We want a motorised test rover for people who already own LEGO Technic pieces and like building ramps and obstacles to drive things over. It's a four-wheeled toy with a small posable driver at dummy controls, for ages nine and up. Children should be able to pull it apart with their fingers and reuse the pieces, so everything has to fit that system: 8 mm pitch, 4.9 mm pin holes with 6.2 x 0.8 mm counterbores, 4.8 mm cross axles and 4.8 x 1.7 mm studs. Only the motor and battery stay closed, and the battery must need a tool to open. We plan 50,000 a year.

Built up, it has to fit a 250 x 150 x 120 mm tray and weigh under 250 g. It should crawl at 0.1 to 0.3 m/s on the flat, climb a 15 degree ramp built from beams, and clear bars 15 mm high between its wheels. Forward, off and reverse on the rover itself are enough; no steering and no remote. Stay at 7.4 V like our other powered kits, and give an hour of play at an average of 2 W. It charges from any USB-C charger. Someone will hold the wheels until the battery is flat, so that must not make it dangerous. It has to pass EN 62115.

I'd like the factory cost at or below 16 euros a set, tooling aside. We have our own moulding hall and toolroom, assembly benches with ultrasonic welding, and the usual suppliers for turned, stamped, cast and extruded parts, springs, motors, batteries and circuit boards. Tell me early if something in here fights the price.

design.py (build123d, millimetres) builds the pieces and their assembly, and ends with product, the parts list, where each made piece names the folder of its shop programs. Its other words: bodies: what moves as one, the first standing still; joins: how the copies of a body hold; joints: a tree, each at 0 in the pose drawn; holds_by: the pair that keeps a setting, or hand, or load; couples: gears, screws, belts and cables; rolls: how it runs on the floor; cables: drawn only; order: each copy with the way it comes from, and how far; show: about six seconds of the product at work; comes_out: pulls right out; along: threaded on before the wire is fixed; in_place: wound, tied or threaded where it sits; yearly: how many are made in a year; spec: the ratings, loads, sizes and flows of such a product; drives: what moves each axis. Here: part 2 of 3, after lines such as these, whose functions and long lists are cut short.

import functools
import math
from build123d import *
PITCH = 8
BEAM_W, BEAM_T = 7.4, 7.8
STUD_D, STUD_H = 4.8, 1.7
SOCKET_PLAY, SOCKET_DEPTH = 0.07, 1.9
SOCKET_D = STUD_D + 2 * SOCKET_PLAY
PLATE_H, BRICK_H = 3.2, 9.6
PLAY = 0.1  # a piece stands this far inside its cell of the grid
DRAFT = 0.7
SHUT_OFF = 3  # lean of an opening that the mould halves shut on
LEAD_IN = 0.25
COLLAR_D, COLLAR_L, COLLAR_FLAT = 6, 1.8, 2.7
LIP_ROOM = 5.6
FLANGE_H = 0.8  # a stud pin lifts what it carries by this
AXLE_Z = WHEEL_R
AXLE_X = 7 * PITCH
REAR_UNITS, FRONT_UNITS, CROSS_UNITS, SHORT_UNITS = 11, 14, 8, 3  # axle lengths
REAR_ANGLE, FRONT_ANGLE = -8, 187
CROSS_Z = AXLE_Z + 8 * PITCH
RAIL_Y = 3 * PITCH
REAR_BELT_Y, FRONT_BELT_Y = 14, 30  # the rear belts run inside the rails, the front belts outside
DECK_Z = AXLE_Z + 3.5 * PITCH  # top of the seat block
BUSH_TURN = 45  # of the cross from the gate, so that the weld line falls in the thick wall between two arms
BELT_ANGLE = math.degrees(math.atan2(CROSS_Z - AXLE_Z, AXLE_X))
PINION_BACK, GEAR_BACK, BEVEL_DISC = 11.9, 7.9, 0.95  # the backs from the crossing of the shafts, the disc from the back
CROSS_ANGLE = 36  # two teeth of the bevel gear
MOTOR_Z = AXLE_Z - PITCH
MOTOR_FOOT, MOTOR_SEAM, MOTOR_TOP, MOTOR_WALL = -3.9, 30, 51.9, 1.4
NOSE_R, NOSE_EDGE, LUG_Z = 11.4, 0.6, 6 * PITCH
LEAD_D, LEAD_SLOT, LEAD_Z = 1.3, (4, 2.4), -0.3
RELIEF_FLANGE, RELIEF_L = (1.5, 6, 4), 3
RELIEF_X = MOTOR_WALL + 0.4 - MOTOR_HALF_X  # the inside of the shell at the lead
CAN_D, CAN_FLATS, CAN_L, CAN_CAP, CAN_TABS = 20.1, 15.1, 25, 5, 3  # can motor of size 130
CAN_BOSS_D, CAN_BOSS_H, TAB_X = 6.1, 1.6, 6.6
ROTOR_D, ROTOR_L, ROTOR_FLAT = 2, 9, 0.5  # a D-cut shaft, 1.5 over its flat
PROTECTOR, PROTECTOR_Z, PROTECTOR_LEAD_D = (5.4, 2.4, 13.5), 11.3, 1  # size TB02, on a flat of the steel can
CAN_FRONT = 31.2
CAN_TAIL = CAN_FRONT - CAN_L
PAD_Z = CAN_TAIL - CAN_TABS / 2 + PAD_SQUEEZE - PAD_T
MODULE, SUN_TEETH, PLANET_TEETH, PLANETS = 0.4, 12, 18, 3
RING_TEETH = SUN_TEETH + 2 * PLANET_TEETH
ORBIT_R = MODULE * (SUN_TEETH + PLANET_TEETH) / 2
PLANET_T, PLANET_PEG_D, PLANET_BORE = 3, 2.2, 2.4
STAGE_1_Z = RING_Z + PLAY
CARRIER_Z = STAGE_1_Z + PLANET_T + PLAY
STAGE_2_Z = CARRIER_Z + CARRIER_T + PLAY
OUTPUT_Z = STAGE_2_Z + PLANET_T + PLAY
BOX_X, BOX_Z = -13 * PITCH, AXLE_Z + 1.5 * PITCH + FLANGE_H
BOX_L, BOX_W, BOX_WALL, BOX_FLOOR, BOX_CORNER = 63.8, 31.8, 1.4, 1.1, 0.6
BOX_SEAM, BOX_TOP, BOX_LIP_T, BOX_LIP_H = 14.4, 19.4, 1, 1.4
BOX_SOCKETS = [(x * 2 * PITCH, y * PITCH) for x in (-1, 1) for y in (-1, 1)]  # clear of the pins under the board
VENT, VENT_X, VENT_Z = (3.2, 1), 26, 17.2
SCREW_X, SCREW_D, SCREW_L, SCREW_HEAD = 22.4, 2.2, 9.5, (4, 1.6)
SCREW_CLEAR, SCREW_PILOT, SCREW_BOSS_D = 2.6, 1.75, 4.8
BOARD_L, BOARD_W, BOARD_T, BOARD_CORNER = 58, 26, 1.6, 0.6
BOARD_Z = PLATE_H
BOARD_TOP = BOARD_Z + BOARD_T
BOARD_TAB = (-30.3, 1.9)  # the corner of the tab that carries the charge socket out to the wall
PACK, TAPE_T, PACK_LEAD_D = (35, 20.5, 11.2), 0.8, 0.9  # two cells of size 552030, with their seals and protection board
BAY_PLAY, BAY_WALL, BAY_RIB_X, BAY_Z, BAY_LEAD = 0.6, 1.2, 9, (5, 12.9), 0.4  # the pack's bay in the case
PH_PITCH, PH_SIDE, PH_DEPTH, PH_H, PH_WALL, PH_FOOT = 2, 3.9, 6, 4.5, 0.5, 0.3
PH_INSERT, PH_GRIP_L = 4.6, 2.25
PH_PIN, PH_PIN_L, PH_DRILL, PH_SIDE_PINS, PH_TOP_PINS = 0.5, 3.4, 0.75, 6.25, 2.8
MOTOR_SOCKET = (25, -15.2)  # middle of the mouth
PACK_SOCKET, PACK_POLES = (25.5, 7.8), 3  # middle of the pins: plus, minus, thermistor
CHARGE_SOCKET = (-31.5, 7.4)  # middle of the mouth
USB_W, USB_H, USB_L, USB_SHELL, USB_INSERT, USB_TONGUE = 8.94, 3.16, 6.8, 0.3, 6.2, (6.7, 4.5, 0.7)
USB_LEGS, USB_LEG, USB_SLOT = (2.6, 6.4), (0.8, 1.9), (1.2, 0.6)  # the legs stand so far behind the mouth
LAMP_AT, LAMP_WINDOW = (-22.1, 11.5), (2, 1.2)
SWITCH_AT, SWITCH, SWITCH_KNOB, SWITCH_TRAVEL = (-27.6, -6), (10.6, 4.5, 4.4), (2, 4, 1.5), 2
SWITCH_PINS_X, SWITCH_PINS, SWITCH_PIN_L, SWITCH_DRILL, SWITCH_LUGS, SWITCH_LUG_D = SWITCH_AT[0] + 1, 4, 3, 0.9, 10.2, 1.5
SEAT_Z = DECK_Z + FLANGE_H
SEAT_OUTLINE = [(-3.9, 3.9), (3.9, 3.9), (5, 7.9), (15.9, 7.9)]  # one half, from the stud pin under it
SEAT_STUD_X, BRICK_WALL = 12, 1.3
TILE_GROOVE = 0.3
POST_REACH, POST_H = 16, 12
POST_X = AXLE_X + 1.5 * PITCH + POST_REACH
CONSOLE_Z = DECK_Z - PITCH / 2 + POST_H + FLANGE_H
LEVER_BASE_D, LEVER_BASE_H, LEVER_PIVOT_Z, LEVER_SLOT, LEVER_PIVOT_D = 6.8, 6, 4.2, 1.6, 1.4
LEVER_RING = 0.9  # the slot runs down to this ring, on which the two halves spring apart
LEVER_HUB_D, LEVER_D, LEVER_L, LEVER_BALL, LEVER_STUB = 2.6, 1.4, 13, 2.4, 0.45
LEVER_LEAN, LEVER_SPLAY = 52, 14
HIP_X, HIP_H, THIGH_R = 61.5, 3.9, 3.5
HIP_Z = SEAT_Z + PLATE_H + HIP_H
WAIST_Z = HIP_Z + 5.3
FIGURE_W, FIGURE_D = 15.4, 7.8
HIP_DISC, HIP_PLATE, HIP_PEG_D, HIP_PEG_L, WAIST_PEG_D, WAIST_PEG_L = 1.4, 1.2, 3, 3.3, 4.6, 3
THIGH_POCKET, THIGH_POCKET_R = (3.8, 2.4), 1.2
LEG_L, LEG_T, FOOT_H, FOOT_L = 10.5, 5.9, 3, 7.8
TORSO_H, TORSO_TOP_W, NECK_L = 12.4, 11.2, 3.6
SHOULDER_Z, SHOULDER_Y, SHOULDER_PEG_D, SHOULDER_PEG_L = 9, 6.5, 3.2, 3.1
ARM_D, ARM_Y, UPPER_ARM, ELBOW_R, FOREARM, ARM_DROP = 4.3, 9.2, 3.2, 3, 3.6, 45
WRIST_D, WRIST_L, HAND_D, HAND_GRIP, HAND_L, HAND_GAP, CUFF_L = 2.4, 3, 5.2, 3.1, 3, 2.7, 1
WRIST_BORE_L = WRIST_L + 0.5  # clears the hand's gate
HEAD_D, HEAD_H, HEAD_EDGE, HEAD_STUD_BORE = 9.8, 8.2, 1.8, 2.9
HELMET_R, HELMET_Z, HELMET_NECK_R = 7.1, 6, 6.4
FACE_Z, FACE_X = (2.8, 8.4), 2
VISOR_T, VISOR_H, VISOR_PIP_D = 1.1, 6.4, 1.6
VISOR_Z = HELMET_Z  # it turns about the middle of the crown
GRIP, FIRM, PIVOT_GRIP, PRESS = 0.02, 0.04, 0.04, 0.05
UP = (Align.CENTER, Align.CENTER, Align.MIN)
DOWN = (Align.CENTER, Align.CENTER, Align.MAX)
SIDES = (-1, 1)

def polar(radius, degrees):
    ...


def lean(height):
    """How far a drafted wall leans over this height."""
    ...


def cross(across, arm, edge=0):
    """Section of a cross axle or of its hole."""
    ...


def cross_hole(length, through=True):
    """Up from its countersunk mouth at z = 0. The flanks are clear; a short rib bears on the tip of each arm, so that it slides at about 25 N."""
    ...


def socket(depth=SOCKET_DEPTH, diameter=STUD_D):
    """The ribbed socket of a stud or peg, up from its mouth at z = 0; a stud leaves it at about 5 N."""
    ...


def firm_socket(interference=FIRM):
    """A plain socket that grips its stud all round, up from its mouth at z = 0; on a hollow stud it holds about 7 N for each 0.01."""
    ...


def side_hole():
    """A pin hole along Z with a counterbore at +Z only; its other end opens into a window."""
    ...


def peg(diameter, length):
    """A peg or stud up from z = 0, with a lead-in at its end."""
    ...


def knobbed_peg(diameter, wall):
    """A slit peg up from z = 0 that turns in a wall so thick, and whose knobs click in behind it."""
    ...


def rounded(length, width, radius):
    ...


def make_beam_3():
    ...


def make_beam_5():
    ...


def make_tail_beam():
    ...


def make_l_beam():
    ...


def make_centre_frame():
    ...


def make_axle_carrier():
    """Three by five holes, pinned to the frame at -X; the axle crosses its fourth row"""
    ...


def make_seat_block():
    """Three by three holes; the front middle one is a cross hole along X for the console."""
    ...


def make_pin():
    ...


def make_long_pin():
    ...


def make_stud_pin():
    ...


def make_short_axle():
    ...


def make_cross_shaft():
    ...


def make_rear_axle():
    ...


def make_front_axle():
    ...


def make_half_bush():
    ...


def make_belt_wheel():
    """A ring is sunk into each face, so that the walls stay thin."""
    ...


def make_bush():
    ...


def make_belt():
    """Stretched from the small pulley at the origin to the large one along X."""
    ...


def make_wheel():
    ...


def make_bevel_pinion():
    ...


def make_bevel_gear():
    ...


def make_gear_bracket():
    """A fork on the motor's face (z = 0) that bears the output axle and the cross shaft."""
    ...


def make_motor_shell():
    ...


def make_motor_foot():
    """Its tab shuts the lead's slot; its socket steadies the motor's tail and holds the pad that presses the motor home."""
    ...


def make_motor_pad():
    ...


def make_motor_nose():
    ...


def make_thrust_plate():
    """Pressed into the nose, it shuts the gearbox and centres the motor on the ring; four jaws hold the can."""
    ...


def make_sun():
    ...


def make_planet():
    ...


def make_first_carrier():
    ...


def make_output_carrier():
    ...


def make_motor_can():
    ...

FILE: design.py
def make_motor_rotor():
    with BuildPart() as shaft:
        with Locations((0, 0, ROTOR_L)):
            Cylinder(ROTOR_D / 2, ROTOR_L + CAN_BOSS_H + 0.9, align=DOWN)
        chamfer(shaft.edges().group_by(Axis.Z)[-1], 0.2)
        with Locations((ROTOR_FLAT, 0, CAN_BOSS_H)):
            Box(ROTOR_D, 2 * ROTOR_D, ROTOR_L, align=(Align.MIN, Align.CENTER, Align.MIN), mode=Mode.SUBTRACT)
    return shaft.part


def make_strain_relief():
    """Moulded on the motor lead: its neck along -X fills the slot, and the shell's wall lies between its two flanges."""
    with BuildPart() as relief:
        with Locations((0, 0, 0), (-RELIEF_L, 0, 0)):
            Box(*RELIEF_FLANGE, align=(Align.MIN, Align.CENTER, Align.CENTER))
        Box(RELIEF_L, *[size + PRESS for size in LEAD_SLOT], align=(Align.MAX, Align.CENTER, Align.CENTER))
        chamfer(relief.edges().group_by(Axis.X)[0], LEAD_IN)
        with BuildSketch(Plane.YZ):
            SlotOverall(2 * LEAD_D + 0.2, LEAD_D + 0.1)
        extrude(amount=RELIEF_L, both=True, mode=Mode.SUBTRACT)
    return relief.part


def make_thermal_protector():
    with BuildPart() as protector:
        Box(*PROTECTOR, align=(Align.CENTER, Align.MIN, Align.MIN))
        fillet(protector.edges().filter_by(Axis.Z), 0.5)
    return protector.part


# ---------------------------------------------------------------- battery unit

def box_plan(z, inset=0):
    return rounded(BOX_L - 2 * inset, BOX_W - 2 * inset, BOX_CORNER).moved(Pos(0, 0, z))


def make_battery_base():
    screws = [(x * SCREW_X, 0) for x in SIDES]
    inset = BOX_WALL + PLAY
    with BuildPart() as base:
        extrude(box_plan(PLATE_H), -PLATE_H, taper=DRAFT)
        extrude(box_plan(PLATE_H, inset), BOX_LIP_H)
        extrude(box_plan(BOX_FLOOR, inset + BOX_LIP_T + 0.05), PLATE_H + BOX_LIP_H, taper=-DRAFT, mode=Mode.SUBTRACT)
        with Locations((BOARD_TAB[0] - 0.2, BOARD_TAB[1] - 0.3, BOARD_Z - 0.8)):  # room for the board's tab and the legs of the charge socket
            Box(2, BOARD_W / 2 - BOARD_TAB[1] + 0.8, PLATE_H, align=Align.MIN, mode=Mode.SUBTRACT)
        with Locations(*screws):
            Cylinder(SCREW_HEAD[0] / 2 + 1.5, BOARD_Z, align=UP)
            Cylinder(SCREW_HEAD[0] / 2 + 0.3, SOCKET_DEPTH, align=UP, mode=Mode.SUBTRACT)
            Hole(SCREW_CLEAR / 2)
        with Locations(*BOX_SOCKETS):
            Cylinder(SOCKET_D / 2 + 1, BOARD_Z - 0.3, align=UP)
            add(firm_socket(GRIP), mode=Mode.SUBTRACT)
    return base.part


def case_openings():
    """For the two sockets, the charge lamp and the switch; they are open below, so that the case drops over them."""
    openings = [(*MOTOR_SOCKET, ph_width(2) + 0.6, PH_FOOT + PH_H), (*CHARGE_SOCKET, USB_W + 0.4, USB_H), (LAMP_AT[0], BOX_W / 2 - BOX_WALL / 2, *LAMP_WINDOW),
                (-BOX_L / 2, SWITCH_AT[1], SWITCH_KNOB[0] + 2 * SWITCH_TRAVEL + 1, SWITCH[2] - 1)]
    return [extrude(rounded(width, width, 0.1).moved(Pos(x, y, BOARD_TOP + top + 0.3)), -BOARD_TOP - top, taper=-SHUT_OFF, mode=Mode.PRIVATE)
            for x, y, width, top in openings]


def make_battery_case():
    """Two bulkheads and four ribs make a bay for the pack, and keep it from the screw bosses and the parts on the board."""
    height, openings = BOX_SEAM - PLATE_H, case_openings()
    shoulder = BAY_Z[1] - BAY_LEAD
    with BuildSketch(Plane.XY.offset(shoulder)) as walls:
        with GridLocations(PACK[0] + 2 * BAY_PLAY + BAY_WALL, 0, 2, 1):
            Rectangle(BAY_WALL, BOX_W - BOX_WALL)
        with GridLocations(2 * BAY_RIB_X, 0, 2, 1):
            Rectangle(BAY_WALL, BOX_W - BOX_WALL)
        Rectangle(PACK[0], PACK[1] + 2 * BAY_PLAY, mode=Mode.SUBTRACT)
    with BuildPart() as case:
        extrude(box_plan(PLATE_H), height, taper=DRAFT)
        extrude(box_plan(PLATE_H, BOX_WALL), shoulder - PLATE_H, taper=DRAFT, mode=Mode.SUBTRACT)
        extrude(box_plan(shoulder, BOX_WALL + lean(shoulder - PLATE_H)), BOX_SEAM - shoulder, mode=Mode.SUBTRACT)
        add(openings, mode=Mode.SUBTRACT)
        extrude(walls.sketch, shoulder - BAY_Z[0], dir=(0, 0, -1), taper=DRAFT)
        extrude(walls.sketch, BAY_LEAD, dir=(0, 0, 1), taper=35)
    return case.part


def make_battery_lid():
    inset, ceiling = lean(BOX_SEAM - PLATE_H), BOX_TOP - BOX_WALL
    lip = inset + BOX_WALL + PLAY
    with BuildPart() as lid:
        extrude(box_plan(BOX_SEAM, inset), BOX_TOP - BOX_SEAM, taper=DRAFT)
        chamfer(lid.edges().group_by(Axis.Z)[0], 0.3)  # the seam
        extrude(box_plan(BOX_SEAM, lip), -BOX_LIP_H)
        extrude(box_plan(BOX_SEAM - BOX_LIP_H, lip + BOX_LIP_T), ceiling - BOX_SEAM + BOX_LIP_H, taper=DRAFT, mode=Mode.SUBTRACT)
        with Locations((0, 0, BOX_TOP)), GridLocations(PITCH, PITCH, 8, 4):
            add(peg(STUD_D, STUD_H))
        with Locations(*[(x * SCREW_X, 0, BOARD_TOP) for x in SIDES]):
            Cone(SCREW_BOSS_D / 2, SCREW_BOSS_D / 2 + lean(ceiling - BOARD_TOP), ceiling - BOARD_TOP, align=UP)
            Cone(SCREW_PILOT / 2, SCREW_PILOT / 2 - 0.1, ceiling - BOARD_TOP - 1, align=UP, mode=Mode.SUBTRACT)
        with Locations(*[(VENT_X, y * BOX_W / 2, VENT_Z) for y in SIDES]):
            Box(VENT[0], 6, VENT[1], mode=Mode.SUBTRACT)
    return lid.part


def board_plan():
    with BuildSketch() as plan:
        Rectangle(BOARD_L, BOARD_W)
        with Locations(BOARD_TAB):
            Rectangle(PITCH, BOARD_W / 2 - BOARD_TAB[1], align=Align.MIN)
        fillet(vertices(), BOARD_CORNER)
    return plan.sketch


def make_driver_board():
    with BuildPart() as board:
        extrude(board_plan(), BOARD_T)
        with Locations(*[(x * SCREW_X, 0) for x in SIDES]):
            Hole(SCREW_CLEAR / 2)
        with BuildSketch():
            with Locations(*[(CHARGE_SOCKET[0] + x, CHARGE_SOCKET[1] + y * (USB_W - USB_SHELL) / 2) for x in USB_LEGS for y in SIDES]):
                SlotOverall(*USB_SLOT)
        extrude(amount=BOARD_T, mode=Mode.SUBTRACT)
        with Locations((SWITCH_PINS_X, SWITCH_AT[1])), GridLocations(0, SWITCH_LUGS, 1, 2):
            Hole(SWITCH_LUG_D / 2)
        with Locations((SWITCH_PINS_X, SWITCH_AT[1])), GridLocations(0, SWITCH_TRAVEL, 1, SWITCH_PINS):
            Hole(SWITCH_DRILL / 2)
        for middle, columns, rows in (((MOTOR_SOCKET[0], MOTOR_SOCKET[1] + PH_SIDE_PINS), 2, 1), (PACK_SOCKET, 1, PACK_POLES)):
            with Locations(middle), GridLocations(PH_PITCH, PH_PITCH, columns, rows):
                Hole(PH_DRILL / 2)
    return board.part


def make_battery_pack():
    with BuildPart() as pack:
        Box(*PACK, align=UP)
        fillet(pack.edges().filter_by(Axis.X), 1.8)
    return pack.part


def make_foam_tape():
    with BuildPart() as tape:
        Box(PACK[0] - 4, PACK[1] - 4, TAPE_T, align=UP)
    return tape.part


def make_box_screw():
    with BuildPart() as screw:
        Cylinder(SCREW_HEAD[0] / 2, SCREW_HEAD[1], align=UP)
        fillet(screw.edges().sort_by(Axis.Z)[-1], 0.6)
        Cylinder(SCREW_D / 2, SCREW_L, align=DOWN)
        extrude(cross(2.2, 0.5).moved(Pos(0, 0, SCREW_HEAD[1] - 0.9)), 1, mode=Mode.SUBTRACT)
    return screw.part


def ph_width(poles):
    return (poles - 1) * PH_PITCH + PH_SIDE


def ph_socket(poles, side_entry):
    """The mouth is at the origin and faces -Y; the housing's underside is z = 0."""
    front = (Align.CENTER, Align.MIN, Align.MIN)
    with BuildPart() as housing:
        Box(ph_width(poles), PH_DEPTH, PH_H, align=front)
        with Locations((0, 0, PH_WALL)):
            Box(ph_width(poles) - 2 * PH_WALL, PH_INSERT, PH_H - 2 * PH_WALL, align=front, mode=Mode.SUBTRACT)
        with Locations((0, 0, PH_H - PH_WALL)):
            Box(1.2, PH_INSERT, PH_WALL, align=front, mode=Mode.SUBTRACT)  # keyway
        if side_entry:
            with Locations((0, 0, -PH_FOOT)):
                Box(ph_width(poles), PH_DEPTH, PH_FOOT, align=front)
            with Locations((0, PH_SIDE_PINS, PH_TOP_PINS)), GridLocations(PH_PITCH, 0, poles, 1):
                Box(PH_PIN, PH_PIN, PH_TOP_PINS + PH_FOOT + PH_PIN_L, align=DOWN)
        else:
            with Locations((0, PH_DEPTH, PH_TOP_PINS)), GridLocations(PH_PITCH, 0, poles, 1):
                Box(PH_PIN, PH_PIN_L, PH_PIN, align=(Align.CENTER, Align.MIN, Align.CENTER))
    return housing.part


def make_motor_socket():
    return ph_socket(2, side_entry=True)


def make_pack_socket():
    return ph_socket(PACK_POLES, side_entry=False)


def make_charge_socket():
    """USB Type-C, for power only. The mouth is at the origin and faces -Y; the underside is z = 0."""
    with BuildPart() as port:
        with BuildSketch(Plane.XZ):
            with Locations((0, USB_H / 2)):
                SlotOverall(USB_W, USB_H)
        extrude(amount=-USB_L)
        with Locations(*[(x * (USB_W - USB_SHELL) / 2, y, USB_H / 2) for x in SIDES for y in USB_LEGS]):
            Box(USB_SHELL, USB_LEG[0], USB_H / 2 + USB_LEG[1], align=DOWN)
        with BuildSketch(Plane.XZ):
            with Locations((0, USB_H / 2)):
                SlotOverall(USB_W - 2 * USB_SHELL, USB_H - 2 * USB_SHELL)
        extrude(amount=-USB_INSERT, mode=Mode.SUBTRACT)
        with Locations((0, USB_INSERT, USB_H / 2)):
            Box(*USB_TONGUE, align=(Align.CENTER, Align.MAX, Align.CENTER))
    return port.part


def ph_plug(poles):
    """In the coordinates of its socket."""
    back = (Align.CENTER, Align.MAX, Align.MIN)
    with BuildPart() as plug:
        with Locations((0, PH_INSERT, PH_WALL)):
            Box(ph_width(poles) - 2 * PH_WALL + PRESS, PH_INSERT, PH_H - 2 * PH_WALL, align=back)
            Box(1, PH_INSERT, PH_H - PH_WALL, align=back)  # key
        Box(ph_width(poles) - 0.1, PH_GRIP_L, PH_H, align=back)
    return plug.part


def make_plug():
    return ph_plug(2)


def make_pack_plug():
    return ph_plug(PACK_POLES)


def make_switch_body():
    """Right-angle slide switch on z = 0; its knob points to -Y and slides along X."""
    with BuildPart() as body:
        Box(*SWITCH, align=UP)
        with Locations((0, -SWITCH[1] / 2, SWITCH[2] / 2)):
            Box(SWITCH_KNOB[0] + 2 * SWITCH_TRAVEL, 2, SWITCH_KNOB[2] + 0.2, mode=Mode.SUBTRACT)
        with Locations((0, SWITCH_PINS_X - SWITCH_AT[0])):
            with GridLocations(SWITCH_TRAVEL, 0, SWITCH_PINS, 1):
                Box(0.6, 0.3, SWITCH_PIN_L, align=DOWN)
            with GridLocations(SWITCH_LUGS, 0, 2, 1):
                Box(0.4, 1.2, SWITCH_PIN_L, align=DOWN)
    return body.part


def make_switch_knob():
    with BuildPart() as knob:
        with Locations((0, 0.95 - SWITCH[1] / 2, SWITCH[2] / 2)):
            Box(SWITCH_KNOB[0], SWITCH_KNOB[1] + 0.95, SWITCH_KNOB[2], align=(Align.CENTER, Align.MAX, Align.CENTER))
    return knob.part


# ---------------------------------------------------------------- seat, levers, console

def make_seat():
    with BuildPart() as seat:
        with BuildSketch():
            Polygon(*[(x, -y) for x, y in SEAT_OUTLINE], *reversed(SEAT_OUTLINE), align=None)
            fillet(vertices(), 0.4)
        extrude(amount=PLATE_H, taper=DRAFT)
        add(firm_socket(), mode=Mode.SUBTRACT)
        with Locations((SEAT_STUD_X - 1.5, 0)):
            Box(PITCH, 2 * (PITCH - PLAY - BRICK_WALL), SOCKET_DEPTH, align=UP, mode=Mode.SUBTRACT)
        with Locations(*[(SEAT_STUD_X, y * PITCH / 2, PLATE_H) for y in SIDES]):
            add(peg(STUD_D, STUD_H))
    return seat.part


def make_console_post():
    """An elbow about the Z axis: a cross socket toward -X, a pin hole at the top."""
    with BuildPart() as post:
        with Locations((0, 0, -BEAM_T / 2)):
            Cylinder(BEAM_T / 2, POST_H - PLAY + BEAM_T / 2, align=UP)
        with Locations(Rot(0, -90, 0)):
            Cylinder(BEAM_W / 2, POST_REACH - PLAY, align=UP)
        with Locations(Pos(PLAY - POST_REACH, 0) * Rot(0, 90, 0)):
            add(cross_hole(POST_REACH - PLAY, through=False), mode=Mode.SUBTRACT)
        with Locations((0, 0, POST_H - PITCH / 2)):
            add(side_hole(), mode=Mode.SUBTRACT)
        with Locations((0, 0, -PITCH / 2)):
            Cone(LIP_ROOM / 2 + lean(PITCH + 1), LIP_ROOM / 2, POST_H - PITCH / 2 + COLLAR_L / 2, align=UP, mode=Mode.SUBTRACT)
    return post.part


def make_console():
    """A slope brick of two by two studs that faces the driver."""
    size = 2 * PITCH - 2 * PLAY

    def wedge(inset):
        with BuildPart() as body:
            extrude(rounded(size - 2 * inset, size - 2 * inset, 0.3), BRICK_H - inset, taper=DRAFT)
            split(bisect_by=Plane((0, 0, BRICK_H - inset * math.sqrt(2)), z_dir=(-1, 0, 1)), keep=Keep.BOTTOM)
        return body.part

    with BuildPart() as console:
        add(wedge(0))
        add(wedge(BRICK_WALL), mode=Mode.SUBTRACT)
        with Locations((PITCH / 2, 0)):
            Cone(SOCKET_D / 2 + 1, SOCKET_D / 2 + 1 + lean(BRICK_H), BRICK_H - 0.5, align=UP)
            add(firm_socket(), mode=Mode.SUBTRACT)
        with Locations((PITCH / 2, 0, SOCKET_DEPTH)):
            Cone(STUD_D / 2 - PLAY, STUD_D / 2 - PLAY - lean(BRICK_H), BRICK_H - BRICK_WALL - SOCKET_DEPTH, align=UP, mode=Mode.SUBTRACT)
        with Locations(*[(PITCH / 2, y * PITCH / 2, BRICK_H) for y in SIDES]):
            add(peg(STUD_D, STUD_H))
    return console.part


def make_console_tile():
    """A groove runs round its foot, for a fingernail."""
    size = (PITCH - 2 * PLAY, 2 * PITCH - 2 * PLAY)
    with BuildPart() as tile:
        extrude(rounded(*size, 0.3).moved(Pos(0, 0, TILE_GROOVE)), PLATE_H - TILE_GROOVE, taper=DRAFT)
        extrude(rounded(*[side - 2 * TILE_GROOVE for side in size], 0.3), TILE_GROOVE)
        with Locations(*[(0, y * PITCH / 2) for y in SIDES]):
            add(socket(), mode=Mode.SUBTRACT)
    return tile.part


def make_lever_base():
    radius = LEVER_BASE_D / 2
    with BuildPart() as base:
        with BuildSketch(Plane.XZ):
            Rectangle(radius, LEVER_BASE_H, align=Align.MIN)
            fillet([v for v in vertices() if v.X > 0 and v.Y > 0], radius - 0.3)
        revolve(axis=Axis.Z)
        add(firm_socket(PRESS), mode=Mode.SUBTRACT)
        with Locations((0, 0, LEVER_RING)):
            Box(LEVER_BASE_D + 1, LEVER_SLOT, LEVER_BASE_D, align=UP, mode=Mode.SUBTRACT)
        with Locations(Pos(0, 0, LEVER_PIVOT_Z) * Rot(90, 0, 0)):
            Cylinder(LEVER_PIVOT_D / 2, LEVER_BASE_D + 1, mode=Mode.SUBTRACT)
    return base.part


def make_lever():
    """Along Z from its pivot, which is the Y axis."""
    with BuildPart() as lever:
        with Locations(Rot(90, 0, 0)):
            Cylinder((LEVER_PIVOT_D + PIVOT_GRIP / 2) / 2, LEVER_SLOT + 2 * LEVER_STUB)
            chamfer(lever.edges().filter_by(GeomType.CIRCLE), 0.15)
            Cylinder(LEVER_HUB_D / 2, LEVER_SLOT + 2 * PIVOT_GRIP)  # the halves of the base squeeze it
        Cylinder(LEVER_D / 2, LEVER_L, align=UP)
        with Locations((0, 0, LEVER_L)):
            Sphere(LEVER_BALL / 2)
    return lever.part


# ---------------------------------------------------------------- figure; it faces +X

def make_hips():
    """The origin is on the axis of the legs."""
    top = WAIST_Z - HIP_Z
    with BuildPart() as disc:
        with BuildSketch(Plane.YZ):
            Rectangle(HIP_DISC, 3 * top)
        extrude(amount=HIP_H, both=True, taper=DRAFT)
        with BuildSketch(Plane.XZ):
            Circle(THIGH_R)
            Rectangle(2 * THIGH_R, top - HIP_PLATE / 2, align=(Align.CENTER, Align.MIN))
        extrude(amount=HIP_DISC, both=True, mode=Mode.INTERSECT)
    with BuildPart() as hips:
        with BuildSketch(Plane.YZ):
            with Locations((0, top - HIP_PLATE / 2)):
                Rectangle(FIGURE_W, HIP_PLATE)
        extrude(amount=FIGURE_D / 2, both=True, taper=DRAFT)
        add(disc.part)
        with Locations(Rot(90, 0, 0)):
            Cylinder(HIP_PEG_D / 2, HIP_DISC)
        with Locations(*[Plane((0, y * HIP_DISC / 2, 0), x_dir=(0, 0, 1), z_dir=(0, y, 0)) for y in SIDES]):
            add(knobbed_peg(HIP_PEG_D, HIP_PEG_L))
        with Locations(*[(0, y * (PITCH / 2 - 0.4), top - HIP_PLATE / 2) for y in SIDES]):
            add(peg(WAIST_PEG_D, WAIST_PEG_L + HIP_PLATE / 2))
            with Locations((0, 0, HIP_PLATE / 2 + 0.2)):
                Cylinder(WAIST_PEG_D / 2 - 1, WAIST_PEG_L, align=UP, mode=Mode.SUBTRACT)
    return hips.part


def thigh_pocket(side):
    """Open to the leg's back; the knobs of the hip's peg turn in it."""
    with BuildPart() as pocket:
        with BuildSketch(Plane.XY.offset(THIGH_POCKET[0] / 2)):
            with Locations((0, side * (HIP_DISC / 2 + HIP_PEG_L + THIGH_POCKET[1] / 2))):
                Rectangle(*THIGH_POCKET)
        extrude(amount=-THIGH_POCKET[0] / 2 - HIP_H, taper=-DRAFT)
        fillet(pocket.edges().group_by(Axis.Z)[-1].filter_by(Axis.Y), THIGH_POCKET_R)
    return pocket.part


def leg(side):
    """Seated: it points along X from the hip axis and its back lies on the seat. Back and sole each take a stud."""
    inner, outer = HIP_DISC / 2 + 0.05, FIGURE_W / 2
    with BuildSketch(Plane.XZ.offset(-side * (inner + outer) / 2)) as outline:
        Circle(THIGH_R)
        with Locations((0, -HIP_H)):
            Rectangle(LEG_L, LEG_T, align=Align.MIN)
        with Locations((LEG_L - FOOT_H, -HIP_H)):
            Rectangle(FOOT_H, FOOT_L, align=Align.MIN)
        fillet([v for v in vertices() if v.Y > 0 and v.X > 1], 0.4)
    with BuildPart() as body:
        extrude(outline.sketch, (outer - inner) / 2, both=True, taper=DRAFT)
        with Locations((AXLE_X + SEAT_STUD_X - HIP_X, side * PITCH / 2, -HIP_H)):
            add(socket(LEG_T - 1.4), rotation=(0, 0, 90), mode=Mode.SUBTRACT)
        with Locations(Plane((LEG_L, side * PITCH / 2, FOOT_L / 2 - HIP_H), x_dir=(0, -1, 0), z_dir=(-1, 0, 0))):
            add(socket(), mode=Mode.SUBTRACT)
        add(thigh_pocket(side), mode=Mode.SUBTRACT)
        with Locations(Pos(0, side * inner, 0) * Rot(-side * 90, 0, 0)):
            Cylinder((HIP_PEG_D - GRIP) / 2, HIP_PEG_L, align=UP, mode=Mode.SUBTRACT)
    return body.part


def make_left_leg():
    return leg(1)


def make_right_leg():
    return leg(-1)


def make_torso():
    with BuildPart() as torso:
        loft([rounded(FIGURE_D, FIGURE_W, 0.4), rounded(FIGURE_D - 2 * lean(TORSO_H), TORSO_TOP_W, 0.4).moved(Pos(0, 0, TORSO_H))], ruled=True)
        fillet(torso.edges().group_by(Axis.Z)[-1], 0.35)
        with Locations((0, 0, TORSO_H)):
            add(peg(STUD_D, NECK_L - 0.6))
        with Locations(Pos(0, 0, SHOULDER_Z) * Rot(90, 0, 90)):
            Cylinder(ARM_D / 2 + 0.2, 2 * SHOULDER_Y)
        extrude(rounded(WAIST_PEG_D - 0.4, PITCH - 0.8, 0.5), TORSO_H - BRICK_WALL, taper=DRAFT, mode=Mode.SUBTRACT)
        with BuildSketch():
            SlotCenterToCenter(PITCH - 0.8, WAIST_PEG_D - GRIP, rotation=90)
        extrude(amount=WAIST_PEG_L, mode=Mode.SUBTRACT)
        with Locations((0, 0, TORSO_H - BRICK_WALL)):
            Cylinder(STUD_D / 2 - 1.2, NECK_L - 0.6, align=UP, mode=Mode.SUBTRACT)
        with Locations(Pos(0, 0, SHOULDER_Z) * Rot(90, 0, 90)):
            Cylinder((SHOULDER_PEG_D - GRIP) / 2, 2 * SHOULDER_Y, mode=Mode.SUBTRACT)
    return torso.part


ELBOW = Vector(UPPER_ARM, 0, 0).rotate(Axis.Y, ARM_DROP)
ELBOW_END = ELBOW + Vector(ELBOW_R * math.sin(math.radians(ARM_DROP)), 0, ELBOW_R * (math.cos(math.radians(ARM_DROP)) - 1))
WRIST = ELBOW_END + Vector(FOREARM, 0, 0)


def arm(side):
    """From the shoulder at the origin down to the elbow, then level."""
    with BuildPart() as body:
        with BuildLine() as middle:
            Line((0, 0, 0), ELBOW)
            TangentArc(ELBOW, ELBOW_END, tangent=ELBOW)
            Line(ELBOW_END, WRIST)
        with BuildSketch(Plane((0, 0, 0), z_dir=ELBOW)):
            Circle(ARM_D / 2)
        sweep(path=middle.wire())
        with Locations(Plane((0, 0, 0), z_dir=-ELBOW)):
            Sphere(ARM_D / 2, arc_size1=0, align=None)
        with Locations(Rot(side * 90, 0, 0)):
            Cylinder(ARM_D / 2 - 0.3, ARM_Y - SHOULDER_Y, align=UP)
        with Locations(Plane((0, side * (SHOULDER_Y - ARM_Y), 0), x_dir=(0, 0, 1), z_dir=(0, -side, 0))):
            add(knobbed_peg(SHOULDER_PEG_D, SHOULDER_PEG_L))
        with Locations(Pos(WRIST) * Rot(0, -90, 0)):
            add(socket(WRIST_BORE_L, diameter=WRIST_D), mode=Mode.SUBTRACT)
    return body.part


def make_left_arm():
    return arm(1)


def make_right_arm():
    return arm(-1)


def make_hand():
    """Along X from the wrist; its jaws spring round a standard 3.18 mm bar that stands along Z."""
    grip_x = CUFF_L + HAND_D / 2 - 0.3
    with BuildPart() as hand:
        with Locations(Rot(0, 90, 0)):
            add(peg(WRIST_D, WRIST_L), rotation=(180, 0, 0))
            Cylinder(WRIST_D / 2 + 0.3, CUFF_L + 0.5, align=UP)
        with Locations((grip_x, 0)):
            Cylinder(HAND_D / 2, HAND_L)
            Hole(HAND_GRIP / 2)
            Box(HAND_D, HAND_GAP, HAND_L, align=(Align.MIN, Align.CENTER, Align.CENTER), mode=Mode.SUBTRACT)
    return hand.part


def make_head():
    with BuildPart() as head:
        Cone(HEAD_D / 2, HEAD_D / 2 - lean(HEAD_H), HEAD_H, align=UP)
        fillet(head.edges().sort_by(Axis.Z)[-1], HEAD_EDGE)
        with Locations((0, 0, HEAD_H)):
            add(peg(STUD_D, STUD_H))
            Cylinder(HEAD_STUD_BORE / 2, STUD_H, align=UP, mode=Mode.SUBTRACT)  # hollow, so that it gives in the helmet
        add(socket(NECK_L - 0.6), mode=Mode.SUBTRACT)
        with Locations((0, 0, NECK_L - 0.6)):
            Cone(STUD_D / 2 - PLAY, STUD_D / 2 - PLAY - lean(HEAD_H), HEAD_H - NECK_L - 0.6, align=UP, mode=Mode.SUBTRACT)
    return head.part


def helmet_room():
    with BuildPart() as room:
        Cone(HEAD_D / 2 + PLAY, HEAD_D / 2 + PLAY - lean(HEAD_H), HEAD_H, align=UP)
        fillet(room.edges().sort_by(Axis.Z)[-1], HEAD_EDGE - 0.3)
        with Locations((0, 0, HEAD_H)):
            add(firm_socket(PRESS))
            Cone(STUD_D / 2 + LEAD_IN, STUD_D / 2 - LEAD_IN, 2 * LEAD_IN, align=UP)
        Cone(HEAD_D / 2 + 2 * LEAD_IN, HEAD_D / 2, FACE_Z[0] - 0.2, align=UP)  # clears the head's gate
    return room.part


def make_helmet():
    """The origin is the underside of the head."""
    with BuildPart() as helmet:
        with BuildSketch(Plane.XZ):
            with BuildLine():
                ThreePointArc((0, HELMET_Z + HELMET_R), Vector(polar(HELMET_R, 45)) + (0, HELMET_Z), (HELMET_R, HELMET_Z))
                TangentArc((HELMET_R, HELMET_Z), (HELMET_NECK_R, 0.1), tangent=(0, -1))
                Polyline((HELMET_NECK_R, 0.1), (0, 0.1), (0, HELMET_Z + HELMET_R))
            make_face()
        revolve(axis=Axis.Z)
        add(helmet_room(), mode=Mode.SUBTRACT)
        with BuildSketch(Plane.XZ):
            with Locations((FACE_X, FACE_Z[0])):
                RectangleRounded(2 * HELMET_R, FACE_Z[1] - FACE_Z[0], 1, align=Align.MIN)
        extrude(amount=HELMET_R, both=True, taper=-DRAFT, mode=Mode.SUBTRACT)
        with Locations(*[Pos(0, y * HELMET_R, VISOR_Z) * Rot(90, 0, 0) for y in SIDES]):
            Cylinder(VISOR_PIP_D / 2, 1.6, mode=Mode.SUBTRACT)
    return helmet.part


def make_visor():
    """A band about Z whose two pips snap into the helmet."""
    inner, outer, half = HELMET_R + 0.05, HELMET_R + 0.05 + VISOR_T, VISOR_H / 2
    with BuildPart() as visor:
        with BuildSketch(Plane.XZ):
            Polygon((inner, 0), (inner + lean(half), -half), (outer - lean(half), -half), (outer, 0), (outer - lean(half), half), (inner + lean(half), half), align=None)
        revolve(axis=Axis.Z)
        with BuildSketch(Plane.XZ):  # it narrows toward the pivots
            Circle(half - 1.2)
            Polygon((0, 1.2 - half), (outer / 2, -half - 0.1), (outer + 1, -half - 0.1), (outer + 1, half + 0.1), (outer / 2, half + 0.1), (0, half - 1.2), align=None)
        extrude(amount=outer + 1, both=True, mode=Mode.INTERSECT)
        with Locations(*[Pos(0, y * inner, 0) * Rot(90, 0, 0) for y in SIDES]):
            Cylinder((VISOR_PIP_D + PIVOT_GRIP) / 2, 1)
    return visor.part


# ---------------------------------------------------------------- places

ACROSS = Rot(90, 0, 0)  # a piece's Z points to the right-hand side, -Y
ALONG = Rot(0, 90, 0)  # a piece's Z points forward
ABOUT = Rot(0, 0, 180)
KEYED = Rot(0, 0, BUSH_TURN)  # brings the cross of a bush in line with its axle
MOTOR = Pos(0, 0, MOTOR_Z)
BOX = Pos(BOX_X, 0, BOX_Z)
ON_BOARD = BOX * Pos(0, 0, BOARD_TOP)
NECK_Z = WAIST_Z + TORSO_H
MOTOR_PORT = ON_BOARD * Pos(*MOTOR_SOCKET, PH_FOOT)
PACK_PORT = ON_BOARD * Pos(PACK_SOCKET[0] - PH_TOP_PINS, PACK_SOCKET[1], PH_DEPTH) * Rot(0, 0, -90) * Rot(-90, 0, 0)
SWITCH_PLACE = ON_BOARD * Pos(*SWITCH_AT) * Rot(0, 0, -90)


def grid(x, y, z=0):
    """A place counted in pitches from the middle of the chassis."""
    return Pos(x * PITCH, y * PITCH, AXLE_Z + z * PITCH)


def on_shaft(x, z, angle, y):
    """On a shaft across the rover, with the piece's Z pointing outward."""
    return Pos(x, y, z) * Rot(0, -angle, 0) * (ACROSS if y <= 0 else Rot(-90, 0, 0))


on_rear = functools.partial(on_shaft, -AXLE_X, AXLE_Z, REAR_ANGLE)
on_front = functools.partial(on_shaft, AXLE_X, AXLE_Z, FRONT_ANGLE)
on_cross = functools.partial(on_shaft, 0, CROSS_Z, CROSS_ANGLE)


def planet_place(z, k):
    return MOTOR * Rot(0, 0, k * 360 / PLANETS) * Pos(ORBIT_R, 0, z) * Rot(0, 0, 180 / PLANET_TEETH)


def lever_place(side):
    return Pos(AXLE_X, side * PITCH, SEAT_Z) * Rot(0, 0, side * LEVER_SPLAY)


def shoulder_place(side):
    return Pos(HIP_X, side * ARM_Y, WAIST_Z + SHOULDER_Z)


if __name__ == "__main__":
    pin, long_pin, stud_pin = make_pin(), make_long_pin(), make_stud_pin()
    beam_3, beam_5, tail_beam = make_beam_3(), make_beam_5(), make_tail_beam()
    l_beam, axle_carrier = make_l_beam(), make_axle_carrier()
    bush, half_bush, belt_wheel, wheel, belt = make_bush(), make_half_bush(), make_belt_wheel(), make_wheel(), make_belt()
    short_axle, planet = make_short_axle(), make_planet()
    lever_base, lever, hand, box_screw = make_lever_base(), make_lever(), make_hand(), make_box_screw()
    assembly = Compound(children=[
        grid(0, 0) * make_centre_frame(),  # Centre frame-1
        *[turn * grid(6, 0) * axle_carrier for turn in (ABOUT, Rot())],  # Axle carrier
        *[grid(2 * x, 3 * y) * turn * ACROSS * l_beam for y in SIDES for x, turn in ((-1, ABOUT), (1, Rot()))],  # L-beam
        *[grid(-2, 2 * y, -1) * ACROSS * beam_5 for y in SIDES],  # Beam 5
        *[grid(-6, y, 1) * ABOUT * tail_beam for y in SIDES],  # Tail beam

        *[grid(6, -1, z) * Rot(0, 0, 90) * beam_3 for z in (1, 2)],  # Beam 3
        *[grid(x, 1.5 * y, -1) * ACROSS * pin for y in SIDES for x in SIDES],  # Pin
        *[grid(2 * x, 2.5 * y, z) * ACROSS * pin for y in SIDES for x in SIDES for z in (0, -1)],  # Pin
        *[grid(-3.5, y) * ALONG * pin for y in SIDES],  # Pin
        *[grid(x, y, 0.5) * pin for y in SIDES for x in (-6, -8)],  # Pin
        *[grid(6, 0, z) * pin for z in (0.5, 2.5)],  # Pin
        *[grid(3.5, y) * ALONG * long_pin for y in SIDES],  # Blue pin
        grid(6, -1, 0.5) * long_pin,  # Long pin-1
        grid(6, 1, 2.5) * Rot(180, 0, 0) * long_pin,  # Long pin-2
        *[BOX * Pos(x, y, -FLANGE_H) * stud_pin for x, y in BOX_SOCKETS],  # Stud pin
        *[Pos(AXLE_X, y * PITCH, DECK_Z) * stud_pin for y in SIDES],  # Stud pin
        Pos(POST_X, 0, CONSOLE_Z - FLANGE_H) * stud_pin,  # Stud pin-7
        Pos(AXLE_X, 0, DECK_Z) * stud_pin,  # Red stud pin-1

        MOTOR * make_motor_shell(),  # Motor shell-1
        MOTOR * make_motor_nose(),  # Motor nose-1
        MOTOR * Pos(0, 0, CAN_FRONT) * make_motor_can(),  # Motor can-1
        MOTOR * Pos(0, 0, CAN_FRONT) * make_motor_rotor(),  # Motor rotor-1
        MOTOR * Pos(0, CAN_FLATS / 2, PROTECTOR_Z) * make_thermal_protector(),  # Thermal protector-1
        MOTOR * make_motor_foot(),  # Motor foot-1
        MOTOR * Pos(0, 0, PAD_Z) * make_motor_pad(),  # Motor pad-1
        MOTOR * Pos(RELIEF_X, 0, LEAD_Z) * make_strain_relief(),  # Strain relief-1
        MOTOR * Pos(0, 0, CAN_FRONT) * make_thrust_plate(),  # Thrust plate-1
        MOTOR * Pos(0, 0, STAGE_1_Z) * make_sun(),  # Sun gear-1
        *[planet_place(z, k) * planet for z in (STAGE_1_Z, STAGE_2_Z) for k in range(PLANETS)],  # Planet gear
        MOTOR * Pos(0, 0, CARRIER_Z) * make_first_carrier(),  # First carrier-1
        MOTOR * Pos(0, 0, OUTPUT_Z) * make_output_carrier(),  # Output carrier-1
        grid(0, 0, 6) * short_axle,  # Short axle-1
        MOTOR * Pos(0, 0, MOTOR_TOP) * make_gear_bracket(),  # Gear bracket-1
        Pos(0, 0, CROSS_Z - PINION_BACK) * make_bevel_pinion(),  # Bevel pinion-1
        on_cross(-GEAR_BACK) * Rot(180, 0, 0) * make_bevel_gear(),  # Bevel gear-1
        on_cross(0) * make_cross_shaft(),  # Cross shaft-1
        *[on_cross(side * y) * KEYED * half_bush for y in (REAR_BELT_Y, FRONT_BELT_Y) for side in SIDES],  # Half bush
        *[Pos(0, y * REAR_BELT_Y, CROSS_Z) * Rot(0, 180 - BELT_ANGLE, 0) * ACROSS * belt for y in SIDES],  # Belt
        *[Pos(0, y * FRONT_BELT_Y, CROSS_Z) * Rot(0, BELT_ANGLE, 0) * ACROSS * belt for y in SIDES],  # Belt

        on_rear(0) * make_rear_axle(),  # Rear axle-1
        *[on_rear(y * REAR_BELT_Y) * belt_wheel for y in SIDES],  # Belt wheel
        *[on_rear(y * (REAR_BELT_Y + PITCH / 2)) * KEYED * half_bush for y in SIDES],  # Half bush
        *[on_rear(y * (RAIL_Y + PITCH)) * KEYED * bush for y in SIDES],  # Bush
        *[on_rear(y * (REAR_UNITS * PITCH / 2 - PLAY)) * wheel for y in SIDES],  # Wheel
        on_front(0) * make_front_axle(),  # Front axle-1
        *[on_front(y * FRONT_BELT_Y) * belt_wheel for y in SIDES],  # Belt wheel
        *[on_front(side * (FRONT_BELT_Y + k * PITCH)) * KEYED * bush for k in (0.75, 1.75) for side in SIDES],  # Bush
        *[on_front(y * (FRONT_UNITS * PITCH / 2 - PLAY)) * wheel for y in SIDES],  # Wheel

        BOX * make_battery_base(),  # Battery base-1
        BOX * make_battery_case(),  # Battery case-1
        BOX * make_battery_lid(),  # Battery lid-1
        BOX * Pos(0, 0, BOARD_Z) * make_driver_board(),  # Driver board-1
        ON_BOARD * make_foam_tape(),  # Foam tape-1
        ON_BOARD * Pos(0, 0, TAPE_T) * make_battery_pack(),  # Battery pack-1
        MOTOR_PORT * make_motor_socket(),  # Motor socket-1
        PACK_PORT * make_pack_socket(),  # Pack socket-1
        MOTOR_PORT * make_plug(),  # Plug-1
        PACK_PORT * make_pack_plug(),  # Pack plug-1
        ON_BOARD * Pos(*CHARGE_SOCKET) * Rot(0, 0, -90) * make_charge_socket(),  # Charge socket-1
        SWITCH_PLACE * make_switch_body(),  # Switch body-1
        SWITCH_PLACE * make_switch_knob(),  # Switch knob-1
        *[BOX * Pos(x * SCREW_X, 0, SOCKET_DEPTH) * Rot(180, 0, 0) * box_screw for x in SIDES],  # Box screw

        grid(7, 0, 3) * make_seat_block(),  # Seat block-1
        grid(9, 0, 3) * ALONG * short_axle,  # Short axle-2
        Pos(POST_X, 0, DECK_Z - PITCH / 2) * make_console_post(),  # Console post-1
        Pos(POST_X - PITCH / 2, 0, CONSOLE_Z) * make_console(),  # Console-1
        Pos(POST_X, 0, CONSOLE_Z + BRICK_H) * make_console_tile(),  # Console tile-1
        Pos(AXLE_X, 0, SEAT_Z) * make_seat(),  # Seat-1
        *[lever_place(y) * lever_base for y in SIDES],  # Lever base
        *[lever_place(y) * Pos(0, 0, LEVER_PIVOT_Z) * Rot(0, LEVER_LEAN, 0) * lever for y in SIDES],  # Lever
        Pos(HIP_X, 0, HIP_Z) * make_hips(),  # Hips-1
        Pos(HIP_X, 0, HIP_Z) * make_left_leg(),  # Left leg-1
        Pos(HIP_X, 0, HIP_Z) * make_right_leg(),  # Right leg-1
        Pos(HIP_X, 0, WAIST_Z) * make_torso(),  # Torso-1
        shoulder_place(1) * make_left_arm(),  # Left arm-1
        shoulder_place(-1) * make_right_arm(),  # Right arm-1
        *[shoulder_place(y) * Pos(WRIST) * Rot(roll, 0, 0) * hand for y, roll in ((-1, 0), (1, 90))],  # Hand
        Pos(HIP_X, 0, NECK_Z) * make_head(),  # Head-1
        Pos(HIP_X, 0, NECK_Z) * make_helmet(),  # Helmet-1
        Pos(HIP_X, 0, NECK_Z + VISOR_Z) * make_visor(),  # Visor-1
    ])


# ---------------------------------------------------------------- product

def copies(name, *numbers):
    return [f"{name}-{n}" for n in numbers]


def moulded(name, material, finish, folder=None):
    return {name: {"folder": folder or name.lower().replace(" ", "_").replace("-", "_"), "material": material, "finish": finish}}


def joined(how, piece, *others):
    return [[piece, other, how] for other in others]


def put(names, way, travel):
    return {"put": names if isinstance(names, list) else [names], "from": way, "travel": travel}


def hinge(name, at, axis, on="frame"):
    return {"name": name, "type": "hinge", "on": on, "moves": name, "at": list(at), "axis": axis}


def pivot(name, place, axis, holds_by, on="frame", limits=None):
    """A hinge that is set by hand and stays there, its peg being tight in its eye."""
    return hinge(name, place.position, axis, on) | {"holds_by": holds_by} | ({"range": limits} if limits else {})


def lead(diameter, finish, *points):
    """A core through (x, y, z, direction) on the frame."""
    return {"d": diameter, "finish": finish, "through": [["frame", [x, y, z], way] for x, y, z, way in points]}


def motor_lead(side):
    """From the motor's rear terminal or from the protector, out of the foot, under the rear carrier and up into the plug."""
    y, z, plug_x, plug_z = side * 0.7, MOTOR_Z + LEAD_Z, BOX_X + MOTOR_SOCKET[0] + side * PH_PITCH / 2, BOX_Z + BOARD_TOP + PH_FOOT + PH_H / 2
    plug_y = MOTOR_SOCKET[1] - PH_GRIP_L
    start = [(-PROTECTOR[0] / 4, *PROTECTOR_END, BELOW), (-2.6, 5.6, z + 1.8, [-0.6, -0.6, -0.5])] if side > 0 else [(-TAB_X - 0.2, y, TAB_Z, [-1, 0, -0.6])]
    return lead(LEAD_D, "black rubber", *start, (RELIEF_X + RELIEF_FLANGE[0], y, z, BACK), (RELIEF_X - RELIEF_L, y, z, BACK), (-32, y - 3, z - 2, BACK), (-62, y - 4, z + 1, [-1, -0.2, 0.3]),
                (plug_x + 2, -19, 33, [-0.3, -0.7, 0.7]), (plug_x, plug_y - 7, plug_z - 6, ABOVE), (plug_x, plug_y, plug_z, LEFT))


def protector_lead():
    """The protector's other lead, to the motor's front terminal."""
    return lead(PROTECTOR_LEAD_D, "white rubber", (PROTECTOR[0] / 4, *PROTECTOR_END, BELOW), (3.8, 5.2, TAB_Z + 1, [0.6, -0.8, -0.1]), (TAB_X, 1, TAB_Z + 0.5, [0.3, -1, 0]))


def pack_lead(pole, colour):
    x, y, top = BOX_X + PACK_SOCKET[0] - PH_TOP_PINS + PH_H / 2, PACK_SOCKET[1] + pole * PH_PITCH, BOX_Z + BOARD_TOP + PH_DEPTH + PH_GRIP_L
    return lead(PACK_LEAD_D, f"{colour} rubber", (BOX_X + PACK[0] / 2, y - 1.5, top + 3 * PACK_LEAD_D, FRONT), (x, y, top, BELOW))


TAB_Z = MOTOR_Z + CAN_TAIL - CAN_TABS + 0.7
PROTECTOR_END = ((CAN_FLATS + PROTECTOR[1]) / 2, MOTOR_Z + PROTECTOR_Z)
FRONT, BACK, LEFT, RIGHT, ABOVE, BELOW = [1, 0, 0], [-1, 0, 0], [0, 1, 0], [0, -1, 0], [0, 0, 1], [0, 0, -1]
GREY, DARK, BLACK, WHITE = "#b4b6b9 plastic", "#73777a plastic", "#17181a plastic", "#f2f0e8 plastic"
YELLOW, RED, BLUE = "#f0c04a plastic", "#c0281e plastic", "#1c4f9c plastic"
ACETAL = "acetal (POM)"
MOTOR_NAME = "brushed DC motor 130 with D-cut shaft, 9 V, 9800 rpm, 0.002 N m rated, 0.009 N m and 1.3 A stalled, suppressed with 100 nF across its brushes and 4.7 nF from each to the can"
SWITCH_NAME = "slide switch SP3T, 3 positions, 10.6 x 4.4, 2 mm travel, lever 4, right angle, 0.5 A 50 V"
PLANET_RATIO = -RING_TEETH / PLANET_TEETH  # a planet on its peg, for one turn of its carrier

REAR_PARTS = copies("Belt wheel", 1, 2) + copies("Half bush", 5, 6) + copies("Bush", 1, 2) + copies("Wheel", 1, 2)
FRONT_PARTS = copies("Belt wheel", 3, 4) + copies("Bush", 3, 4, 5, 6) + copies("Wheel", 3, 4)
CROSS_PARTS = ["Bevel gear-1"] + copies("Half bush", 1, 2, 3, 4)
PINNED = {
    "Motor shell-1": copies("Pin", 1, 2, 3, 4),
    "Beam 5-1": copies("Pin", 1, 2, 6, 8), "Beam 5-2": copies("Pin", 3, 4, 10, 12),
    "Centre frame-1": copies("Pin", 5, 7, 9, 11, 13, 14) + copies("Blue pin", 1, 2),
    "L-beam-1": copies("Pin", 5, 6), "L-beam-2": copies("Pin", 7, 8), "L-beam-3": copies("Pin", 9, 10), "L-beam-4": copies("Pin", 11, 12),
    "Axle carrier-1": copies("Pin", 13, 14, 15, 16, 17, 18), "Axle carrier-2": copies("Blue pin", 1, 2) + ["Pin-19", "Long pin-1"],
    "Tail beam-1": copies("Pin", 15, 16) + copies("Stud pin", 1, 3), "Tail beam-2": copies("Pin", 17, 18) + copies("Stud pin", 2, 4),
    "Beam 3-1": ["Pin-19", "Long pin-1", "Long pin-2"], "Beam 3-2": ["Pin-20", "Long pin-1", "Long pin-2"],
    "Seat block-1": ["Pin-20", "Long pin-2", "Red stud pin-1"] + copies("Stud pin", 5, 6),
    "Console post-1": ["Stud pin-7"],
}

product = {
    "name": "Belt-driven toy test rover of pin-and-beam pieces",
    "yearly": 50000,
    "pieces": {
        **moulded("Centre frame", "ABS", GREY), **moulded("Axle carrier", "ABS", GREY), **moulded("Seat block", "ABS", GREY),
        **moulded("L-beam", "ABS", GREY), **moulded("Beam 3", "ABS", GREY), **moulded("Beam 5", "ABS", GREY), **moulded("Tail beam", "ABS", GREY),
        **moulded("Pin", ACETAL, BLACK), **moulded("Blue pin", ACETAL, BLUE, "long_pin"), **moulded("Long pin", ACETAL, BLACK),
        **moulded("Stud pin", ACETAL, GREY), **moulded("Red stud pin", ACETAL, RED, "stud_pin"),
        **moulded("Short axle", ACETAL, RED), **moulded("Cross shaft", ACETAL, YELLOW),
        **moulded("Rear axle", ACETAL, YELLOW), **moulded("Front axle", ACETAL, YELLOW),
        **moulded("Bush", "ABS", GREY), **moulded("Half bush", "ABS", GREY), **moulded("Belt wheel", "ABS", GREY), **moulded("Wheel", "ABS", DARK),
        **moulded("Bevel pinion", "PA6", "#b09a6c plastic"), **moulded("Bevel gear", ACETAL, GREY), **moulded("Gear bracket", "PA6", BLACK),
        **moulded("Motor shell", "ABS", GREY), **moulded("Motor foot", "ABS", GREY), **moulded("Motor nose", "PA6", DARK), **moulded("Thrust plate", "PA6", WHITE),
        **moulded("Sun gear", "PA6", WHITE), **moulded("Planet gear", ACETAL, WHITE),
        **moulded("First carrier", "PA6", WHITE), **moulded("Output carrier", ACETAL, "#e8761c plastic"),
        **moulded("Battery base", "ABS", GREY), **moulded("Battery case", "ABS", DARK), **moulded("Battery lid", "ABS", DARK),
        "Driver board": {"folder": "driver_board", "material": "FR4", "finish": "green"},
        **moulded("Seat", "ABS", GREY), **moulded("Console post", "ABS", GREY), **moulded("Console", "ABS", WHITE), **moulded("Console tile", "ABS", GREY),
        **moulded("Lever base", ACETAL, GREY), **moulded("Lever", "PP", BLACK),
        **moulded("Hips", "ABS", BLACK), **moulded("Left leg", "ABS", BLACK), **moulded("Right leg", "ABS", BLACK), **moulded("Torso", "ABS", WHITE),
        **moulded("Left arm", "ABS", "#8b8f93 plastic"), **moulded("Right arm", "ABS", "#8b8f93 plastic"), **moulded("Hand", "ABS", BLACK),
        **moulded("Head", "ABS", YELLOW), **moulded("Helmet", "ABS", WHITE), **moulded("Visor", "PC", "#c99a4e plastic"),
        "Belt": {"bought": "round drive belt 1.7 mm, silicone 70 Shore A, endless, 160 long", "material": "silicone", "finish": "#f0c86a rubber", "grams": 0.5},  # drawn as fitted, 217 long
        "Motor can": {"bought": MOTOR_NAME, "material": "steel", "finish": "zinc steel", "grams": 16.6},
        "Motor rotor": {"bought": MOTOR_NAME, "material": "steel", "finish": "steel", "grams": 0.3},  # only the shaft; the armature's mass is in the can
        "Thermal protector": {"bought": "bimetal thermal protector TB02 with two leads, normally closed, opens at 75 C, resets by itself, 24 V 2 A", "material": "PBT", "finish": WHITE, "grams": 0.4},
        "Motor pad": {"bought": "silicone foam disc 6 x 3", "material": "silicone foam", "finish": "black", "grams": 0.03},  # drawn before it is squeezed
        "Strain relief": {"bought": "strain relief grommet of soft PVC, sold moulded on the two-core lead", "material": "soft PVC", "finish": "black rubber", "grams": 0.06},
        "Battery pack": {"bought": "lithium polymer battery pack 2S of 552030 cells, 7.4 V, 0.3 Ah, 3 A, with protection and balancing board and a 10k NTC thermistor between the cells", "material": "cell in aluminium foil", "finish": "aluminium", "grams": 15},
        "Foam tape": {"bought": "double-sided foam tape 31 x 16.5 x 0.8", "material": "foam", "finish": "white", "grams": 0.1},
        "Motor socket": {"bought": "JST S2B-PH-K-S board socket, side entry, 2 poles, 2 A", "material": "PA6", "finish": WHITE, "grams": 0.2},
        "Pack socket": {"bought": "JST B3B-PH-K-S board socket, top entry, 3 poles, 2 A", "material": "PA6", "finish": WHITE, "grams": 0.3},
        "Charge socket": {"bought": "GCT USB4125 USB-C receptacle, 6 pins for power only, 3 A", "material": "stainless steel 304", "finish": "steel", "grams": 0.5},
        "Plug": {"bought": "JST PHR-2 crimp plug, 2 poles, 2 A", "material": "PA6", "finish": WHITE, "grams": 0.2},
        "Pack plug": {"bought": "JST PHR-3 crimp plug, 3 poles, 2 A", "material": "PA6", "finish": WHITE, "grams": 0.2},
        "Switch body": {"bought": SWITCH_NAME, "material": "zinc steel", "finish": "zinc steel", "grams": 0.46},
        "Switch knob": {"bought": SWITCH_NAME, "material": "pom", "finish": "black plastic", "grams": 0.04},
        "Box screw": {"bought": f"TAPPING {SCREW_D}x{SCREW_L}"},
    },
    "bodies": {
        "frame": ["Centre frame-1"],
        "rear axle": ["Rear axle-1"] + REAR_PARTS,
        "front axle": ["Front axle-1"] + FRONT_PARTS,
        "cross shaft": ["Cross shaft-1"] + CROSS_PARTS,
        "motor output": ["Output carrier-1", "Short axle-1", "Bevel pinion-1"],
        "first carrier": ["First carrier-1"],
        "rotor": ["Motor rotor-1", "Sun gear-1"],
        **{f"planet {n}": [f"Planet gear-{n}"] for n in range(1, 2 * PLANETS + 1)},
        "switch": ["Switch knob-1"],
        "right lever": ["Lever-1"], "left lever": ["Lever-2"],
        "hip": ["Hips-1", "Torso-1"], "neck": ["Head-1", "Helmet-1"], "visor": ["Visor-1"],
        "right shoulder": ["Right arm-1"], "left shoulder": ["Left arm-1"], "right wrist": ["Hand-1"], "left wrist": ["Hand-2"],
    },
    "joins": [
        *[join for piece, pins in PINNED.items() for join in joined("snap", piece, *pins)],
        *joined("press", "Rear axle-1", *REAR_PARTS), *joined("press", "Front axle-1", *FRONT_PARTS), *joined("press", "Cross shaft-1", *CROSS_PARTS),
        *joined("press", "Short axle-1", "Output carrier-1", "Bevel pinion-1"), *joined("press", "Motor rotor-1", "Sun gear-1"),
        *joined("snap", "Motor nose-1", "Motor shell-1"), *joined("press", "Motor nose-1", "Gear bracket-1"),
        *joined("press", "Thrust plate-1", "Motor nose-1", "Motor can-1"),
        ["Motor can-1", "Thermal protector-1", "glue"],  # with a heat-conducting adhesive
        ["Motor foot-1", "Motor shell-1", "weld"],  # ultrasonic; it shuts the strain relief in its slot
        *joined("solder", "Driver board-1", "Motor socket-1", "Pack socket-1", "Charge socket-1", "Switch body-1"),
        *joined("glue", "Foam tape-1", "Driver board-1", "Battery pack-1"),
        ["Plug-1", "Motor socket-1", "press"], ["Pack plug-1", "Pack socket-1", "press"],  # a PH plug is held by small friction bumps
        *joined("press", "Battery base-1", *copies("Stud pin", 1, 2, 3, 4)),
        *joined("press", "Short axle-2", "Seat block-1", "Console post-1"), *joined("press", "Console-1", "Stud pin-7", "Console tile-1"),
        *joined("press", "Seat-1", "Red stud pin-1", "Left leg-1", "Right leg-1"),  # what sits on a single stud can also be swivelled by hand
        ["Lever base-1", "Stud pin-5", "press"], ["Lever base-2", "Stud pin-6", "press"],
        ["Hips-1", "Torso-1", "press"], ["Helmet-1", "Head-1", "press"],  # the helmet can also be twisted on the head's stud
        ["Lever-1", "Lever base-1", "snap"], ["Lever-2", "Lever base-2", "snap"], ["Visor-1", "Helmet-1", "snap"],
        *joined("snap", "Hips-1", "Left leg-1", "Right leg-1"), *joined("snap", "Torso-1", "Left arm-1", "Right arm-1"),
    ],
    # The chassis is rigid, each L-beam being pinned twice
    "joints": [
        hinge("rear axle", (-AXLE_X, 0, AXLE_Z), LEFT),
        hinge("front axle", (AXLE_X, 0, AXLE_Z), LEFT),
        hinge("cross shaft", (0, 0, CROSS_Z), LEFT),
        hinge("motor output", (0, 0, MOTOR_Z + LUG_Z), ABOVE),
        hinge("first carrier", (0, 0, MOTOR_Z + STAGE_2_Z), ABOVE),
        hinge("rotor", (0, 0, MOTOR_Z + CAN_FRONT), ABOVE),
        *[hinge(f"planet {stage * PLANETS + k + 1}", planet_place(z + PLANET_T / 2, k).position, ABOVE, on=carrier)
          for stage, (z, carrier) in enumerate(((STAGE_1_Z, "first carrier"), (STAGE_2_Z, "motor output"))) for k in range(PLANETS)],
        {"name": "switch", "type": "slide", "on": "frame", "moves": "switch", "at": list((SWITCH_PLACE * Pos(0, 0, SWITCH[2] / 2)).position), "axis": LEFT,
         "range": [-SWITCH_TRAVEL, SWITCH_TRAVEL], "holds_by": ["Switch knob-1", "Switch body-1"]},
        # The levers are ornaments and switch nothing. Each range ends where the piece meets a neighbour.
        *[pivot(f"{side} lever", lever_place(y) * Pos(0, 0, LEVER_PIVOT_Z), list(lever_place(y).y_axis.direction), [f"Lever-{n}", f"Lever base-{n}"], limits=[-160, 56])
          for side, y, n in (("right", -1, 1), ("left", 1, 2))],
        pivot("hip", Pos(HIP_X, 0, HIP_Z), LEFT, ["Hips-1", "Left leg-1"], limits=[-61, 11]),
        pivot("neck", Pos(HIP_X, 0, NECK_Z), ABOVE, ["Head-1", "Torso-1"], "hip", [0, NECK_L]) | {"type": "turn-slide", "comes_out": True},  # the head turns all round, and pulls off
        pivot("visor", Pos(HIP_X, 0, NECK_Z + VISOR_Z), LEFT, ["Visor-1", "Helmet-1"], "neck", [-190, 6]),
        pivot("right shoulder", shoulder_place(-1), LEFT, ["Right arm-1", "Torso-1"], "hip", [-73, 28]),
        pivot("left shoulder", shoulder_place(1), LEFT, ["Left arm-1", "Torso-1"], "hip", [-77, 28]),
        *[pivot(f"{side} wrist", shoulder_place(y) * Pos(WRIST), FRONT, [f"Hand-{n}", f"{side.capitalize()} arm-1"], f"{side} shoulder", [0, WRIST_L])
          | {"type": "turn-slide", "comes_out": True} for side, y, n in (("right", -1, 1), ("left", 1, 2))],  # a hand turns all round, and a firm pull takes it out
    ],
